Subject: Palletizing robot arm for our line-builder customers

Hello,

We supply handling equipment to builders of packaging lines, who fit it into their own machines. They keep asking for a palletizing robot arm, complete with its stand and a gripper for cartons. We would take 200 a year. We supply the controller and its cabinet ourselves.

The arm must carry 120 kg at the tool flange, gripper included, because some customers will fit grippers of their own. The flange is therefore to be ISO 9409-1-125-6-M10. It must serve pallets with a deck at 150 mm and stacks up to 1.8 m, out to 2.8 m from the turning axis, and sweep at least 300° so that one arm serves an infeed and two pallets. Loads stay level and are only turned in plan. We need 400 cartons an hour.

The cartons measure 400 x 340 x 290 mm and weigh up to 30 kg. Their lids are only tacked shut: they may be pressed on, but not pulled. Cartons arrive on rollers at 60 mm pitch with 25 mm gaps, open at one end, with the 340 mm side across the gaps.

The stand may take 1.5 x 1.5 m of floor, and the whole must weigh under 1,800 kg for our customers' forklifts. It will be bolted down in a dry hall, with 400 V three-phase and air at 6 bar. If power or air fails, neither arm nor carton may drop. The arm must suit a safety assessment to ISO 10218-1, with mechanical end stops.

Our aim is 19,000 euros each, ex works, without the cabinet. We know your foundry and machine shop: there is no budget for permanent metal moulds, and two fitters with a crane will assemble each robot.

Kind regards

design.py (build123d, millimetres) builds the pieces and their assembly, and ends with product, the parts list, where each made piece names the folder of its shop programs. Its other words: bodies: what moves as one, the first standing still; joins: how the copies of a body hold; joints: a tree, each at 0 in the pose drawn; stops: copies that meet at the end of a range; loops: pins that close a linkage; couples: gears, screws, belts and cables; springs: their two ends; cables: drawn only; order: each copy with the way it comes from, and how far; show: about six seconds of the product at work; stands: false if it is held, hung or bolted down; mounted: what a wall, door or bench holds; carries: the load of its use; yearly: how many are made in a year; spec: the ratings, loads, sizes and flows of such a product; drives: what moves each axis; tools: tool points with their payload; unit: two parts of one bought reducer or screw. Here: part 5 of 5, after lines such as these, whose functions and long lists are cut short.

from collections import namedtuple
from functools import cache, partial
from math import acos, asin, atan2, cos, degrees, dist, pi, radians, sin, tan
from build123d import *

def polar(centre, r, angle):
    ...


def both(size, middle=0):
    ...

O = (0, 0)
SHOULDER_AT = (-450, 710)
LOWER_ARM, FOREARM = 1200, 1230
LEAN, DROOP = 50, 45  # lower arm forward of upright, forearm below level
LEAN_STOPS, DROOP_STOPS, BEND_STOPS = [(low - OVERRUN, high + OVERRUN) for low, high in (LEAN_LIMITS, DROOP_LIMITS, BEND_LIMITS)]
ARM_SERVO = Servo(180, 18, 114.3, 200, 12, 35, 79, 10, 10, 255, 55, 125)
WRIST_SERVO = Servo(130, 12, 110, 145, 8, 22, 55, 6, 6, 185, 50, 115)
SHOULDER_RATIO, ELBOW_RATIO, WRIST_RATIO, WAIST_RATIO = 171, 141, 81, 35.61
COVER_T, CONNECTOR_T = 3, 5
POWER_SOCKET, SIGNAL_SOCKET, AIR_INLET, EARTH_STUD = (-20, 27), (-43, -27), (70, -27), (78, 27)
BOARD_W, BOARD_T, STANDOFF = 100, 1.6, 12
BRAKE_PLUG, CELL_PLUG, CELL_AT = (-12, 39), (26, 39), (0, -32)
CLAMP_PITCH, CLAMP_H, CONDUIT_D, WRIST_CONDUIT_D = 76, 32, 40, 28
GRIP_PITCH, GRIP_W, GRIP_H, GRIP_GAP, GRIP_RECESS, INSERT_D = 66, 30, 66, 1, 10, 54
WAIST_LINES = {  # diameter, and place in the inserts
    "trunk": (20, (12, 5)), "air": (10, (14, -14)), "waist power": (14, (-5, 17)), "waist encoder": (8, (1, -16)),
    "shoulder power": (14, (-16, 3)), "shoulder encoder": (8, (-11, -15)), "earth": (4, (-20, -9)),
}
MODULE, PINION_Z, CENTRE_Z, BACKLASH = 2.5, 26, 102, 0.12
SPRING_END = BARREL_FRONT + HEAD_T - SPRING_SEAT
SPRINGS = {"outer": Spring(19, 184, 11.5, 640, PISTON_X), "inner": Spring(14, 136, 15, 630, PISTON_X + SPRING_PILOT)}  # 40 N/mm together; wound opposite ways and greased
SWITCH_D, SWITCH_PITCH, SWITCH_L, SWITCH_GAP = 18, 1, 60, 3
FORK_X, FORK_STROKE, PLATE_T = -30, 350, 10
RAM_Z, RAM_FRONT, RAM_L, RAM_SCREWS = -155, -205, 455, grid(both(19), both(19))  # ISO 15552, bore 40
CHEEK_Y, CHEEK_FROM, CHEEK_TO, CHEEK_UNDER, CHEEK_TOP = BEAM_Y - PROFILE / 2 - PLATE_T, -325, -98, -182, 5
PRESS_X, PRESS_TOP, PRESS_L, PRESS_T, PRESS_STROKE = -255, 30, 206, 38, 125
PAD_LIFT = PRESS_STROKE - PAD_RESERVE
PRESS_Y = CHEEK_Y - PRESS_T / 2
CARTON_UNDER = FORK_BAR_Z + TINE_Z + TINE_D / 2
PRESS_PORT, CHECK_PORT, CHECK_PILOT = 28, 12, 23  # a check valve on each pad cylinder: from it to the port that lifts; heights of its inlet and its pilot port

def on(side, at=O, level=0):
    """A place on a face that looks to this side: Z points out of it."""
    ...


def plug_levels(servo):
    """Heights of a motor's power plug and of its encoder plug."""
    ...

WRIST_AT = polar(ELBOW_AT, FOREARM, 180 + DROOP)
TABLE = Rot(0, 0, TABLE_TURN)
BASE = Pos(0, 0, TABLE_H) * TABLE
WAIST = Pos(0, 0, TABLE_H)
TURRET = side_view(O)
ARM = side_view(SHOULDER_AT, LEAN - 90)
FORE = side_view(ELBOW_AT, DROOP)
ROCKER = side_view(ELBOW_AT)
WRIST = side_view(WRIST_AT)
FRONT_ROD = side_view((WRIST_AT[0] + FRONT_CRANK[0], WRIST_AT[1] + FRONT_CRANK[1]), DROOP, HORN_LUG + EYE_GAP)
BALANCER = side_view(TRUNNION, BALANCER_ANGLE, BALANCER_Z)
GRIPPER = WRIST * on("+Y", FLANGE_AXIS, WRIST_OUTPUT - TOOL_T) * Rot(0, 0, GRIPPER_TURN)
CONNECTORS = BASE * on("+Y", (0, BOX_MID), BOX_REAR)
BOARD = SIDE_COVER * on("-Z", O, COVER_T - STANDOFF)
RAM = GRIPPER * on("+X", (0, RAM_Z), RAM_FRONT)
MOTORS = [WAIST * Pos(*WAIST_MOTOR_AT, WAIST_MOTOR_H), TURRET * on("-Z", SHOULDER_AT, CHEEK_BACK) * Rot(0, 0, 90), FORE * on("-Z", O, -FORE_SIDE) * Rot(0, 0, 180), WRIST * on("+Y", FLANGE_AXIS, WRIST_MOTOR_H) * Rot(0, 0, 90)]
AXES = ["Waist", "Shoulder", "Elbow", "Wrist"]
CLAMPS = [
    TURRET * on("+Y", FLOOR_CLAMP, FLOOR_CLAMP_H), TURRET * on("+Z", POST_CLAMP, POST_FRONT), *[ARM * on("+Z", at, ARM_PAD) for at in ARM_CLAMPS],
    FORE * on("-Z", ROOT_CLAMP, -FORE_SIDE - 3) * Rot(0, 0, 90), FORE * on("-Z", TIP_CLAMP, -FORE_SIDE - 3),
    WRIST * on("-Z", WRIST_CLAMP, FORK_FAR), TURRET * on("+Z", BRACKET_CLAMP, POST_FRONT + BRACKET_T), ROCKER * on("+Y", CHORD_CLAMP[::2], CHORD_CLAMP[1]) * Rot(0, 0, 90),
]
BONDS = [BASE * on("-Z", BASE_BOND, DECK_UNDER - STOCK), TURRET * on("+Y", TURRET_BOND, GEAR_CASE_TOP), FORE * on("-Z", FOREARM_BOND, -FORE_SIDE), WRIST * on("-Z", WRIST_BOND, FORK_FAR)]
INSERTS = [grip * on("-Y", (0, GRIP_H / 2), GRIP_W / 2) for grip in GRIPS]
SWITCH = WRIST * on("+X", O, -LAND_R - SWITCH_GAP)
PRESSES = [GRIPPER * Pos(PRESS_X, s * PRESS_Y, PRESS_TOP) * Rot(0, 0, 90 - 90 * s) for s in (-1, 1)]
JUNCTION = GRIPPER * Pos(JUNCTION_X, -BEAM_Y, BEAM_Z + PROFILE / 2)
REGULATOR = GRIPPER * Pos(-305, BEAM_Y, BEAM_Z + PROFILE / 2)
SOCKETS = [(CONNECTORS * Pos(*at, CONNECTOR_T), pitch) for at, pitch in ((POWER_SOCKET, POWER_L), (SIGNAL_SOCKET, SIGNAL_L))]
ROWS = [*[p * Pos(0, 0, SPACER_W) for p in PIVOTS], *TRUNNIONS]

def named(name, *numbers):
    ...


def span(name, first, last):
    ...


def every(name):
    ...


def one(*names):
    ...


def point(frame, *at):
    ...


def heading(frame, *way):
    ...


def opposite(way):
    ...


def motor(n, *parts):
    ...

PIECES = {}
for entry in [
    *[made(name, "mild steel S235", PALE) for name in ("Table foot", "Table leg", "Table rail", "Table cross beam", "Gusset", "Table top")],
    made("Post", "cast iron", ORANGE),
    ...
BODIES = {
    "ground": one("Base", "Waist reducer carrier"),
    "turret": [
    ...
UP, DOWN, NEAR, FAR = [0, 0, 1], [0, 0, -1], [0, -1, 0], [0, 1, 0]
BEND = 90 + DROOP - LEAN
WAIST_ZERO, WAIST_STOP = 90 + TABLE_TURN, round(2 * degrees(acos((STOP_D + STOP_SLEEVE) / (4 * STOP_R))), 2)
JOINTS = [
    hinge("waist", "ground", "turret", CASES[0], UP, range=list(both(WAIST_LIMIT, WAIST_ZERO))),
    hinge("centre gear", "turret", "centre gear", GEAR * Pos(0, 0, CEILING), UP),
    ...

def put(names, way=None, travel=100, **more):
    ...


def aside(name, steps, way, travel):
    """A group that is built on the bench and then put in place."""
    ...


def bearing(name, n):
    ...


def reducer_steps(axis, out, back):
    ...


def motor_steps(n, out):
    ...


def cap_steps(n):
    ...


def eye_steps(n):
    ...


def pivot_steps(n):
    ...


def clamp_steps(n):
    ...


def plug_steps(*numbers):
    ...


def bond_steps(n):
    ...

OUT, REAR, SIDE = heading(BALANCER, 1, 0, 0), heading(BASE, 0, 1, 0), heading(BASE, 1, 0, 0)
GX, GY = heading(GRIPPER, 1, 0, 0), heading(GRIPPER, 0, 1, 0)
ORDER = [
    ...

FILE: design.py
    # elbow
    *aside("forearm", [
        put("Forearm-1"), put(bearing("Roller bearing", 3), NEAR, 60), put(bearing("Roller bearing", 4), FAR, 60), put("Pivot seal-2", NEAR, 20), put("Pivot seal-3", FAR, 20), *plug_steps(6, 7), *bond_steps(3),
        put(named("Tip buffer", 1, 2), heading(FORE, -1, 0, 0), 30),
        *aside("elbow reducer", [*reducer_steps("Elbow", NEAR, FAR), put("Dowel-5", NEAR, 40)], NEAR, 160), put(every("Elbow case screw"), NEAR, 100),
        *aside("elbow motor", motor_steps(3, NEAR), FAR, 120), put(span("Arm motor screw", 9, 12), FAR, 330), put("Elbow input screw-1", NEAR, 150),
    ], FAR, 100),
    put(span("Arm washer", 13, 24), NEAR, 160), put(span("Arm output screw", 13, 24), NEAR, 200), put("Rocker pin-1", NEAR, 150), put("Rocker screw-1", NEAR, 170),
    *aside("rocker", [put("Rocker-1"), put(bearing("Roller bearing", 1), FAR, 60), put(bearing("Roller bearing", 2), NEAR, 60), put("Pivot seal-1", FAR, 20)], NEAR, 150),
    put("Bearing nut-1", NEAR, 40), *cap_steps(7),  # each bearing nut is tightened to 60 N m while its bearings turn, eased, and set to 20
    # wrist and rods
    *aside("wrist", [
        put("Wrist housing-1"), put("Safety switch-1", heading(SWITCH, 0, 0, -1), 50), *plug_steps(9), *bond_steps(4),
        *aside("wrist reducer", [*reducer_steps("Wrist", DOWN, UP), put("Flange dowel-1", DOWN, 30)], DOWN, 130), put(every("Wrist case screw"), DOWN, 70),
        *aside("wrist motor", motor_steps(4, DOWN), UP, 500), put(every("Wrist motor screw"), UP, 250), put("Wrist input screw-1", DOWN, 120),
        put("Tool flange-1", DOWN, 30), put(every("Tool flange screw"), DOWN, 50), put("Tool dowel-1", DOWN, 30), *plug_steps(10),
    ], heading(FORE, -1, 0, 0), 200),
    put("Wrist shaft-1", NEAR, 240), put(span("Shaft screw", 1, 4), NEAR, 40), put("Wrist sleeve-1", FAR, 80), put("Bearing nut-2", FAR, 30),
    *aside("rear rod", [put("Rear rod-1"), *eye_steps(1), *eye_steps(2)], NEAR, 100), *pivot_steps(1), *pivot_steps(2),
    *aside("front rod", [put("Front rod-1"), *eye_steps(3), *eye_steps(4)], heading(FRONT_ROD, 0, 1, 0), 150), *pivot_steps(3), *pivot_steps(4),
    # harness, board and covers
    put("Conduit bracket-1", NEAR, 30), put(named("Clamp screw", 17, 18), NEAR, 30), *[step for n in range(2, 10) for step in clamp_steps(n)],
    *aside("connectors", [
        put("Connector plate-1"), put(one("Power socket", "Signal socket", "Air inlet"), REAR, 50), put(every("Socket screw"), REAR, 120),
        put(one("Air inlet nut", "Earth screw"), opposite(REAR), 40), put("Earth washer-5", REAR, 30), put("Earth nut-1", REAR, 30),
    ], REAR, 60),
    put(span("Cover screw", 1, 6), REAR, 30),
    *aside("board", [put("Side cover-1"), put(span("Membrane", 1, 5), SIDE, 20), put(span("Standoff", 1, 4), SIDE, 30), put("Service board-1", opposite(SIDE), 30), put(every("Board screw"), opposite(SIDE), 30)], SIDE, 60),
    put(span("Cover screw", 7, 10), SIDE, 30), put("Hand hole cover-1", UP, 20), put(span("Cover screw", 11, 14), UP, 30),
    put("End cover-1", opposite(SIDE), 20), put(every("End cover screw"), opposite(SIDE), 30),
    # gripper
    *aside("frame", [
        put(named("Gripper beam", 1, 2)), put([*span("Slot nut", 1, 8), *span("Slot nut", 21, 24), *span("Small slot nut", 1, 22)], GX, 780),
        put(named("Cross bar", 1, 2), UP, 50), put(span("Slot nut", 9, 20), GY, 420), put(span("Angle bracket", 1, 8), UP, 60),
        put(named("Angle screw", 9, 11, 13, 15), GX, 40), put(named("Angle screw", 10, 12, 14, 16), opposite(GX), 40), put(span("Angle screw", 1, 8), UP, 60),
        put(named("End cap", 1, 2), opposite(GY), 20), put(named("End cap", 3, 4), GY, 20), put(named("End cap", 5, 6), GX, 20),
        put("Mount plate-1", UP, 30), put(span("Frame screw", 1, 4), UP, 40),
        *aside("press", [
            put("Ram plate-1"), put(one("Fork cylinder barrel", "Fork cylinder rod"), opposite(GX), 180), put(every("Ram screw"), GX, 40),
            put("Gripper cheek-1", opposite(GY), 30), put("Gripper cheek-2", GY, 30), put([*named("Pad cylinder barrel", 1, 2), *named("Pad cylinder rods", 1, 2)], DOWN, 200),
            put(span("Cheek screw", 2, 4), opposite(GY), 40), put(span("Cheek screw", 6, 8), GY, 40),
        ], DOWN, 150),
        put("Cheek screw-1", opposite(GY), 60), put("Cheek screw-5", GY, 60),
        put(named("Frame screw", 5, 6), GY, 40), put(named("Frame screw", 7, 8), opposite(GY), 40), put(one("Junction box", "Regulator"), UP, 30), put(span("Guide screw", 19, 22), UP, 120),
        put("Valve plate-1", UP, 150), put(span("Plate screw", 5, 8), opposite(GX), 40), put("Valve block-1", opposite(GX), 30), put(every("Valve screw"), opposite(GX), 100),
    ], DOWN, 60),
    put(every("Gripper bolt"), DOWN, 200), put("Stripper-1", GX, 80), put(span("Plate screw", 1, 4), GX, 40),
    put(named("Stripper brace", 1, 2), DOWN, 430), put(named("Brace screw", 1, 2), opposite(GY), 50), put(named("Brace screw", 3, 4), GY, 50), put(span("Brace screw", 5, 8), GX, 40),
    *aside("pad", [put("Press pad-1"), put("Pad facing-1", DOWN, 10)], DOWN, 30), put(span("Pad screw", 1, 4), DOWN, 40), put(named("Pad check valve", 1, 2), UP, 20),
    put(named("Guide rail", 1, 2), DOWN, 40), put(span("Guide screw", 1, 18), DOWN, 40), put(named("Guide runner", 1, 2), GX, 510), put(named("Guide runner", 3, 4), GX, 450), put("Ram nut-1", GX, 40),
    *aside("fork", [
        put("Fork bar-1"), put(span("Tine", 1, 5), opposite(GX), 50), put(named("Fork dowel", 1, 2), opposite(GY), 30), put(named("Fork dowel", 3, 4), GY, 30),
        put("Fork arm-1", opposite(GY), 30), put("Fork arm-2", GY, 30),
        put(named("Fork screw", 9, 10), opposite(GY), 40), put(named("Fork screw", 11, 12), GY, 40), put("Carriage-1", UP, 30), put("Ram lug-1", DOWN, 30), put(span("Fork screw", 1, 8), UP, 40),
    ], GX, 520),
    *[put(span("Runner screw", first, first + 3), path=[[0, 0, -30], heading(GRIPPER, 0, way * 150, 0)]) for first, way in ((1, -1), (5, 1), (9, -1), (13, 1))], put("Carton-1", opposite(GX), 450),
]


def cable(d, finish, *legs):
    """A cable through points: each leg is a body, its frame and points in that frame. It heads along the arc through the point before and the next."""
    stations = [(body, Vector(point(frame, *at))) for body, frame, *places in legs for at in places]
    through = []
    for k, (body, here) in enumerate(stations):
        way = sum(((b - a) / (b - a).length ** 2 for a, b in ((stations[max(k - 1, 0)][1], here), (here, stations[min(k + 1, len(stations) - 1)][1])) if a != b), Vector())
        through.append([body, list(here), [round(v, 3) for v in way.normalized()]])
    return {"d": d, "finish": finish, "through": through}


def coil(start, end, r, turns):
    """Points of a coiled hose, four to the turn."""
    along = Plane(start, z_dir=Vector(end) - Vector(start))
    return [tuple(along.from_local_coords((*polar(O, r, 90 * k), dist(start, end) * k / (4 * turns)))) for k in range(4 * turns + 1)]


def through_clamp(body, n, way=1):
    return (body, CLAMPS[n - 1], (-18 * way, 0, CLAMP_H), (0, 0, CLAMP_H), (18 * way, 0, CLAMP_H))


def into_plug(body, n, encoder=False):
    servo = ARM_SERVO if n < 4 else WRIST_SERVO
    x = 0.36 * servo.flange + 28 if encoder else servo.flange / 2 + 36
    return (body, MOTORS[n - 1], *[(x + out, 0, plug_levels(servo)[encoder]) for out in (20, 0)])


def onto_bond(body, n, angle):
    return (body, BONDS[n - 1], (*polar(O, 22, angle), 5), (*polar(O, 5, angle), 3))


INSERT_BACK = CONNECTOR_T - 22
WAIST_LOOP = [(229, 95, 45), (120, 42, 0), (30, 75, -45), (0, 150, -90)]  # of the bundle in the base: place, height and fall


def waist_line(name, finish, socket, *legs, start=INSERT_BACK, detour=()):
    """From its place on the connector plate through the base's clamp, a loop and the hollow waist, and through the turret's clamp."""
    d, at = WAIST_LINES[name]
    gripped = [(*at, z) for z in (GRIP_W + 8, GRIP_W, 0, -8)]
    return cable(
        d, finish, ("ground", CONNECTORS, (*socket, start), (*socket, start - 12)), ("ground", BASE, *detour), ("ground", INSERTS[0], *gripped),
        *[("ground", BASE * Pos(0, y, z) * Rot(270 + fall, 0, 0), (*at, 0)) for y, z, fall in WAIST_LOOP], ("ground", WAIST * on("-Z", O, 220), (*at, 0)), ("turret", INSERTS[1], *gripped), *legs,
    )


def pole(socket, across_insert):
    return (socket[0] + across_insert, socket[1])


# Electrics. The controller stands in a cabinet of its own, with the fuses of every rail; its two-channel stop button and the gate of the cell's fence cut the drives and drop the brakes.
#   3 x 400 V from three 5.5 kW drives (21 A, peak 52 A, 4 mm2) on the power socket's nine 70 A poles, and from one 1.5 kW drive (4.7 A, peak 14 A, 1.5 mm2) on three 16 A poles: power leads, motors 1 to 4.
#   24 V 5 A from the cabinet's brake outputs, on four 16 A poles and two for the return: in the power leads to the brakes (3 x 1.05 A, 0.42 A).
#   24 V 5 A from the cabinet's service key switch, dead in work and cut by the stop button, on one 16 A pole: the service board, whose enable button and a release button together open a brake.
#   5 V 1 A and serial data from the drives, 3.6 V from the service board's cell: signal socket, encoder leads, encoders and thermal protectors 1 to 4.
#   24 V 2 A, four outputs and five inputs: signal socket, conduit, coil, the valves and the pressure switch, and by the junction box the reed switches.
#   24 V 0.1 A and two inputs of the cabinet's safety relay: signal socket, both conduits, the wrist's safety switch.
#   Earth: power socket, earth screw, leads to screws of their own on base, turret, forearm and wrist, and a core of each power lead.
#   Air at 6 bar: inlet, conduit, coil, non-return valve, regulator, valves, cylinders; 3.7 bar to the pad. The valves stay as they are when the current fails.
#   When the air fails or a hose comes off, the check valves keep the pad down until air comes on the line that lifts it, and the pressure switch calls a stop. The tubes' tees are left out
# The leads of motors 3 and 4, the gripper's signals and the earth core go up the waist as one trunk, and all are drawn from the power socket
BLACK, RED, BLUE, SILVER, EARTH = "black rubber", "#d5283c plastic", "#2f7fc4 plastic", "#b9bcc0 plastic", "#9bb72c plastic"
COIL = coil((-385, -128, -128), (-545, -150, -85), 30, 6)
CABLES = [
    # waist and shoulder motors; the trunk and the air hose, which go on in the conduit
    waist_line("waist power", BLACK, pole(POWER_SOCKET, 0), ("turret", TURRET, (15, 570, 0), (100, 605, -20), (215, 615, -25), (265, 655, -100)), into_plug("turret", 1)),
    waist_line("waist encoder", BLACK, pole(SIGNAL_SOCKET, 15), ("turret", TURRET, (15, 580, -30), (110, 650, -40), (185, 700, -70), (195, 735, -130)), into_plug("turret", 1, True)),
    waist_line("shoulder power", BLACK, pole(POWER_SOCKET, -35), ("turret", TURRET, (-50, 555, -25), (-130, 545, -90), (-270, 485, -210), (-410, 490, -305)), into_plug("turret", 2)),
    waist_line("shoulder encoder", BLACK, pole(SIGNAL_SOCKET, -15), ("turret", TURRET, (-40, 535, -42), (-120, 520, -105), (-270, 510, -250), (-415, 525, -375)), into_plug("turret", 2, True)),
    waist_line("trunk", BLACK, pole(POWER_SOCKET, 35), ("turret", TURRET, (31, 541, -6), (73, 561, -22), (115, 551, -39), (152, 528, -53)), ("turret", CLAMPS[0], (-18, 0, CLAMP_H + 4), (0, 0, CLAMP_H + 4))),
    waist_line("air", BLUE, AIR_INLET, ("turret", TURRET, (26, 522, -26), (65, 532, -46), (135, 509, -54)), ("turret", CLAMPS[0], (-18, -6, CLAMP_H - 11), (0, -6, CLAMP_H - 11)), start=CONNECTOR_T - 20),
    waist_line("earth", EARTH, EARTH_STUD, ("turret", TURRET, (-40, 510, -16), (-66, 480, -40)), onto_bond("turret", 2, 0), start=-6, detour=[(88, 470, 115), (50, 435, 156), (-12, 395, 154)]),
    cable(  # from the rocker's clamp to the forearm's it hangs free in a loop of 1000, of which the lowest forearm needs 900
        CONDUIT_D, SILVER, through_clamp("turret", 1), ("turret", TURRET, (350, 500, -30), (440, 465, 55), (470, 460, 195), (395, 490, 315)), through_clamp("turret", 2, -1), ("turret", TURRET, (90, 488, 345)), through_clamp("turret", 8, -1),
        ("turret", TURRET, (-250, 492, 347)), ("lower arm", ARM, (165, -45, 345), (-20, -25, 340)), through_clamp("lower arm", 3, -1), ("lower arm", ARM, (-470, -8, 332)), through_clamp("lower arm", 4, -1), ("lower arm", ARM, (-960, 10, 340)),
        ("rocker", ROCKER, (45, -35, 335), (-45, 85, 385), (-55, 240, 410), (-35, 340, 345)), through_clamp("rocker", 9),
        ("rocker", ROCKER, (-20, 375, 105)), ("forearm", ROCKER, (-230, 275, -255), (-300, 45, -140)), through_clamp("forearm", 5),
    ),
    # elbow motor
    cable(14, "#8c2a20 plastic", ("forearm", CLAMPS[4], (18, 8, CLAMP_H), (60, 8, CLAMP_H)), ("forearm", ROCKER, (-40, -185, -115), (65, -275, -150), (40, -385, -195), (-75, -385, -235), (-150, -280, -262), (-152, -170, -272)), into_plug("forearm", 3)),
    cable(8, BLACK, ("forearm", CLAMPS[4], (18, 0, CLAMP_H + 12), (60, 0, CLAMP_H + 14)), ("forearm", ROCKER, (-60, -175, -140), (10, -240, -185), (-15, -315, -240), (-95, -290, -295), (-130, -160, -338)), into_plug("forearm", 3, True)),
    cable(4, EARTH, ("forearm", CLAMPS[4], (18, -12, CLAMP_H - 8), (36, -14, CLAMP_H - 10)), ("forearm", FORE, (-160, 45, -76)), onto_bond("forearm", 3, 180)),
    # wrist motor; air and the gripper's signals in a twin coil, which winds round the wrist as the flange turns
    cable(
        WRIST_CONDUIT_D, "#4a4c50 plastic", ("forearm", CLAMPS[4], (18, -5, CLAMP_H), (40, -5, CLAMP_H)), ("forearm", FORE, (-235, -30, -95), (-330, -72, -86), (-500, -58, -82), (-760, -20, -84)), through_clamp("forearm", 6, -1),
        ("forearm", FORE, (-1165, -33, -135)), ("wrist", WRIST, (35, -40, -155), (-40, -85, -158)), through_clamp("wrist", 7, -1),
    ),
    cable(11, BLACK, ("wrist", CLAMPS[6], (-18, -6, CLAMP_H), (-40, -6, CLAMP_H)), ("wrist", WRIST, (-232, -45, -165), (-255, 20, -168)), into_plug("wrist", 4)),
    cable(8, BLACK, ("wrist", CLAMPS[6], (-18, -4, CLAMP_H + 8), (-36, -4, CLAMP_H + 10)), ("wrist", WRIST, (-215, -30, -180), (-245, 90, -165)), into_plug("wrist", 4, True)),
    cable(5, BLACK, ("wrist", CLAMPS[6], (-18, -7, CLAMP_H - 9), (-28, -9, CLAMP_H - 9)), ("wrist", WRIST, (-178, -45, -132), (-172, 5, -90), (-162, 2, -25)), ("wrist", SWITCH, (0, 0, -SWITCH_L - 8), (0, 0, -SWITCH_L))),
    cable(
        8, RED, ("wrist", CLAMPS[6], (-18, 6, CLAMP_H), (-60, 8, CLAMP_H)), ("wrist", WRIST, (-320, -100, -150), *COIL),
        ("gripper", GRIPPER, (-261, 188, 87), (-280, 242, 55), (-290, 270, 42), (-302, 271, 15)), ("gripper", REGULATOR, (0, 64, 50), (0, 44, 50)),
    ),
    cable(
        6, RED, ("wrist", CLAMPS[6], (-18, 0, CLAMP_H - 4), (-60, 2, CLAMP_H - 4)), ("wrist", WRIST, (-322, -93, -148), *[(x - 7, y, z) for x, y, z in COIL]),
        ("gripper", GRIPPER, (-358, 205, 80), (-395, 185, 30), (-386, 162, -42), (-360, 142, -38), (-356, 119, -34)),
    ),
    cable(4, EARTH, ("wrist", CLAMPS[6], (-18, 6, CLAMP_H - 8), (-32, 8, CLAMP_H - 12)), onto_bond("wrist", 4, -60)),
    # gripper: valves, switches and cylinders
    cable(6, "#d8d8d4 plastic", ("gripper", JUNCTION, (-67, -24, 35), (-90, -24, 35)), ("gripper", GRIPPER, (130, -210, 8), (-110, -200, 12), (-250, -175, 50), (-360, -80, 30), (-375, 5, -28), (-375, 31, -30))),
    cable(5, BLACK, ("gripper", JUNCTION, (-30, -40, 30), (-30, -52, 28)), ("gripper", GRIPPER, (280, -245, -75), (215, -228, -165), (130, -218, -172), (50, -212, -110), (-60, -212, -75), (-200, -212, -72), (-340, -212, -80), (-405, -130, -125), (-400, -45, -153), (-400, -23, RAM_Z))),
    cable(5, BLACK, ("gripper", JUNCTION, (-67, -10, 24), (-90, -14, 24)), ("gripper", GRIPPER, (135, -200, 16), (-110, -188, 20), (-195, -152, 62), (-226, -PRESS_Y, 42), (-226, -PRESS_Y, PRESS_TOP))),
    cable(4, BLACK, ("gripper", REGULATOR, (-20, 0, 66), (-35, 0, 66)), ("gripper", GRIPPER, (-365, 160, 15), (-375, 130, 5), (-375, 111, 5))),
    cable(8, BLUE, ("gripper", REGULATOR, (-20, 0, 40), (-45, 0, 40)), ("gripper", GRIPPER, (-378, 165, -22), (-388, 135, -30), (-388, 119, -30))),
    cable(6, BLUE, ("gripper", GRIPPER, (-361, 53, 42), (-361, 53, 55), (-330, 42, 90), (-255, 18, 72), (-224, 2, -10)), ("gripper", RAM, (-75, 0, -17), (-49, 0, -17))),
    cable(6, BLUE, ("gripper", GRIPPER, (-389, 53, 42), (-389, 53, 58), (-430, 42, 105), (-490, 28, 85), (-512, 16, 0), (-545, 8, -55), (-615, 2, -58)), ("gripper", RAM, (-66, 0, 17 - RAM_L), (-49, 0, 17 - RAM_L))),
    cable(6, BLUE, ("gripper", GRIPPER, (-361, 97, 42), (-361, 97, 50), (-338, 92, 76), (-300, 86, 55)), ("gripper", PRESSES[1], (-16, -50, CHECK_PORT), (0, -50, CHECK_PORT))),
    cable(6, BLUE, *[("gripper", press, (0, -20, CHECK_PORT)) for press in PRESSES]),
    cable(6, BLUE, ("gripper", GRIPPER, (-389, 97, 42), (-389, 97, 58), (-335, 116, 100)), ("gripper", PRESSES[1], (-PRESS_PORT, 0, 28), (-PRESS_PORT, 0, 0))),
    cable(6, BLUE, ("gripper", GRIPPER, *[(-280, y, -95) for y in both(CHEEK_Y - PRESS_T)])),
    *[cable(4, BLUE, ("gripper", press, (12, 0, CHECK_PILOT), (PRESS_PORT - 15, 0, CHECK_PILOT), (PRESS_PORT - 4, 0, CHECK_PILOT - 4.5), (PRESS_PORT, 0, CHECK_PILOT - 15), (PRESS_PORT, 0, 5), (PRESS_PORT, 0, 0))) for press in PRESSES],
    # in the base: the service board, with loops that let its cover come off, and earth; outside: the leads to the cabinet
    cable(7, "grey plastic", ("ground", BOARD, (*BRAKE_PLUG, BOARD_T), (*BRAKE_PLUG, 40)), ("ground", BASE, (55, 370, 70), (25, 365, 22), (0, 420, 25)), ("ground", CONNECTORS, *[(28, POWER_SOCKET[1], z) for z in (-45, INSERT_BACK)])),
    cable(4, "grey plastic", ("ground", BOARD, (*CELL_PLUG, BOARD_T), (*CELL_PLUG, 40)), ("ground", BASE, (60, 350, 40), (0, 335, 15), (-36, 410, 50)), ("ground", CONNECTORS, *[(-16, SIGNAL_SOCKET[1], z) for z in (-45, INSERT_BACK)])),
    cable(4, EARTH, ("ground", CONNECTORS, (*EARTH_STUD, -6), (*EARTH_STUD, -22), (58, 37, -44), (32, 37, -30), (32, 37, INSERT_BACK))),
    cable(4, EARTH, ("ground", CONNECTORS, (*EARTH_STUD, -6), (*EARTH_STUD, -30)), ("ground", BASE, (70, 440, 60), (70, 300, 110), (75, 215, 148)), onto_bond("ground", 1, -90)),
    *[
        cable(d, BLACK, ("ground", socket, (0, 0, 100), (0, 0, 130)), ("ground", TABLE, (x, 760, 760), (x, 740, 560), (x + 40, 640, 330), (x + 20, 600, 130), (x + 60, 490, d), (x + 190, 430 + x / 2, d / 2), (x + 300, 560, d / 2), (x + 300, 800, d / 2)))
        for (socket, _), x, d in zip(SOCKETS, (20, -70), (28, 22))
    ],
]


def reaching(drop):
    """Shoulder and elbow for a wrist that stands this far under its place as drawn."""
    x, z = WRIST_AT[0] - SHOULDER_AT[0], WRIST_AT[1] - SHOULDER_AT[1] - drop
    far = dist(O, (x, z))
    arm = degrees(atan2(z, x) - acos((LOWER_ARM**2 + far**2 - FOREARM**2) / (2 * LOWER_ARM * far))) % 360
    bend = 180 - degrees(acos((LOWER_ARM**2 + FOREARM**2 - far**2) / (2 * LOWER_ARM * FOREARM)))
    return {"shoulder": round(arm - 90 - LEAN, 2), "elbow": round(bend - 90 - DROOP + LEAN, 2)}


SET_DOWN = point(GRIPPER, 0, 0, CARTON_UNDER)[2] - 28

product = {
    "name": "Four-axis palletizing robot with carton gripper",
    "yearly": 200,
    "pieces": PIECES,
    "bodies": BODIES,
    "joins": [
        *[[f"Table leg-{k}", other, "weld"] for k in range(1, 5) for other in (f"Table foot-{k}", f"Table rail-{k}", f"Table rail-{(k - 2) % 4 + 1}", "Table top-1")],  # MIG fillets
        *[[f"Table rail-{k}", other, "weld"] for k in range(1, 5) for other in ("Table top-1", f"Gusset-{2 * k - 1}", f"Gusset-{2 * k}")],
        *[[f"Gusset-{k}", f"Table leg-{(k + 1) // 2 % 4 + 1 if k % 2 else k // 2}", "weld"] for k in range(1, 9)],
        *[[f"Table cross beam-{k}", other, "weld"] for k in (1, 2) for other in ("Table rail-2", "Table rail-4", "Table top-1")],
        ["Cable tube-1", "Base-1", "press"], ["Tube seal-1", "Turret-1", "press"], ["Rod guide-1", "Balancer head-1", "press"], *[[name, "Rod guide-1", "press"] for name in ("Rod bush-1", "Rod bush-2", "Rod wiper-1")],
        ["Stop pin-1", "Base-1", "press"], ["Stop pin-2", "Turret-1", "press"], ["Stop sleeve-1", "Stop pin-1", "press"], *[[name, "Side cover-1", "press"] for name in span("Membrane", 1, 5)],
        ["Pivot seal-1", "Rocker-1", "press"], ["Pivot seal-2", "Forearm-1", "press"], ["Pivot seal-3", "Forearm-1", "press"],
        ["Gear bearing inner-1", "Centre gear-1", "press"],
        *[[f"Dowel-{k}", "Table top-1", "press"] for k in (1, 2)], *[[f"Dowel-{k}", "Turret-1", "press"] for k in (6, 7)], ["Tool dowel-1", "Tool flange-1", "press"],
        *[[dowel, f"{axis} reducer carrier-1", "press"] for dowel, axis in zip([*span("Dowel", 3, 5), "Flange dowel-1"], AXES)],
        *[[f"Standoff-{k}", "Side cover-1", "press"] for k in range(1, 5)],
        *[[f"End cap-{k + 1}", other, "press"] for k, other in enumerate([*named("Cross bar", 1, 2, 1, 2), *named("Gripper beam", 1, 2)])],
        *[[pin, "Fork bar-1", "press"] for pin in span("Tine", 1, 5) + span("Fork dowel", 1, 4)],
        ["Grommet-1", "Base-1", "press"], ["Grommet-2", "Cable tube-1", "press"], *[[f"Harness insert-{n}", f"Harness clamp-{2 * n}", "clamp"] for n in (1, 2)],
        # thread locker, where a screw turns or is shaken
        *[[screw, *motor(n, "rotor"), "glue"] for n, screw in enumerate(one("Pinion screw", "Shoulder input screw", "Elbow input screw", "Wrist input screw"), 1)],
        *[[f"Pivot screw-{k}", f"Pivot pin-{k}", "glue"] for k in range(1, 6)], ["Rocker screw-1", "Lower arm-1", "glue"],
        ["Eye stud-1", "Balancer eye-1", "glue"], ["Eye stud-1", "Balancer rod-1", "glue"], ["Spring plate screw-1", "Balancer rod-1", "glue"], ["Safety switch-1", "Wrist housing-1", "glue"],
        # contact adhesive
        ["Pad facing-1", "Press pad-1", "glue"], ["Warning plate-1", "Lower arm-1", "glue"],
    ],
    "joints": JOINTS,
    "stops": [
        *[{"joint": "waist", "at": at, "between": ["Stop pin-2", "Stop sleeve-1"]} for at in both(WAIST_STOP, WAIST_ZERO)],
        *[{"joint": "shoulder", "at": lean - LEAN, "between": one(*pair)} for lean, pair in zip(LEAN_STOPS, (("Rear damper", "Turret"), ("Front damper", "Buffer")))],
        *[{"joint": "elbow", "at": bend - BEND, "between": ["Forearm-1", damper]} for bend, damper in zip(BEND_STOPS, named("Elbow damper", 2, 1))],
        *[{"joint": "wrist pivot", "at": DROOP - droop, "between": [buffer, "Wrist housing-1"]} for droop, buffer in zip(DROOP_STOPS, named("Tip buffer", 1, 2))],
    ],
    "loops": [
        {"between": ["rear rod", "rocker"], "at": point(ROWS[1], 0, 0, 0), "axis": NEAR},
        {"between": ["front rod", "wrist"], "at": point(ROWS[3], 0, 0, 0), "axis": NEAR},
        {"between": ["balancer rod", "lower arm"], "at": point(ROWS[4], 0, 0, 0), "axis": NEAR},
    ],

    "couples": [
        {"follows": "centre gear", "drive": "waist", "ratio": -WAIST_RATIO, "between": one("Waist reducer input", "Waist reducer carrier"), "unit": True},
        {"follows": "waist rotor", "drive": "centre gear", "ratio": -CENTRE_Z / PINION_Z, "between": one("Waist pinion", "Centre gear")},
        {"follows": "shoulder rotor", "drive": "shoulder", "ratio": SHOULDER_RATIO, "between": one("Shoulder reducer input", "Shoulder reducer carrier"), "unit": True},
        {"follows": "elbow rotor", "drive": "elbow", "ratio": -ELBOW_RATIO, "between": one("Elbow reducer input", "Elbow reducer carrier"), "unit": True},
        {"follows": "wrist rotor", "drive": "flange", "ratio": WRIST_RATIO, "between": one("Wrist reducer input", "Wrist reducer carrier"), "unit": True},
    ],
    "drives": [  # the lesser of motor x ratio x 0.8 and the reducer's own rating
        {"joint": "waist", "by": motor(1, "stator", "rotor"), "rated": 3100, "peak": 7800, "speed": 85, "brake": True},
        {"joint": "shoulder", "by": motor(2, "stator", "rotor"), "rated": 4400, "peak": 11000, "speed": 85, "brake": True},  # the balancer leaves it 3700 at most
        {"joint": "elbow", "by": motor(3, "stator", "rotor"), "rated": 3100, "peak": 7800, "speed": 90, "brake": True},
        {"joint": "flange", "by": motor(4, "stator", "rotor"), "rated": 460, "peak": 1380, "speed": 200, "brake": True},
        {"joint": "fork", "by": one("Fork cylinder barrel", "Fork cylinder rod"), "rated": 600, "peak": 750, "speed": 500},
        {"joint": "pad", "by": one("Pad cylinder barrel", "Pad cylinder rods"), "rated": 1190, "peak": 1900, "speed": 300},  # at 3.7 bar as set, and at 6
    ],
    "tools": [{"on": "Tool flange-1", "at": point(GRIPPER, 0, 0, 0), "payload_kg": 88}],  # 120 with the gripper, which itself is for cartons of 30
    "springs": [{"copy": f"{which.title()} spring-1", "from": ["balancer rod", point(BALANCER, spring.start, 0, 0)], "to": ["balancer", point(BALANCER, SPRING_END, 0, 0)]} for which, spring in SPRINGS.items()],
    "cables": CABLES,
    "order": ORDER,
    "show": [
        {"move": {"shoulder": -50, "elbow": 25}, "seconds": 1},
        {"move": {"waist": 100, "flange": -100}, "seconds": 1.3},
        {"move": reaching(SET_DOWN), "seconds": 1.3},
        {"move": {"pad": PAD_LIFT, "fork": FORK_STROKE}, "seconds": 0.8},
        {"move": {"carton": 25}, "seconds": 0.2},
        *[{"move": {**reaching(SET_DOWN - rise), "carton": 25 + rise}, "seconds": 0.25, "steady": True} for rise in (120, 240, 360)],
    ],
    "stands": False,
    "mounted": span("Table foot", 1, 4),  # by floor anchors, which are left out
    "carries": [{"on": span("Tine", 1, 5), "newtons": 1490}],  # a carton of 30 kg under the pad
    "spec": {
        "grams": 1562000,  # an estimate: robot 1000 kg, table 530, gripper 32
        "volts": 400,  # motors and plugs are sealed; the base is open below, for a dry hall
        "flows": [{"of": "air", "bar": 6, "in": point(CONNECTORS, *AIR_INLET, CONNECTOR_T + 20), "out": point(CONNECTORS, *AIR_INLET, CONNECTOR_T - 18), "bore": 6}],  # on from there in hoses
        "mates": [["Tool flange-1", "PCD 125"]],
        "loads": [{"on": "Tool flange-1", "newtons": 1200, "way": DOWN}],
    },
}
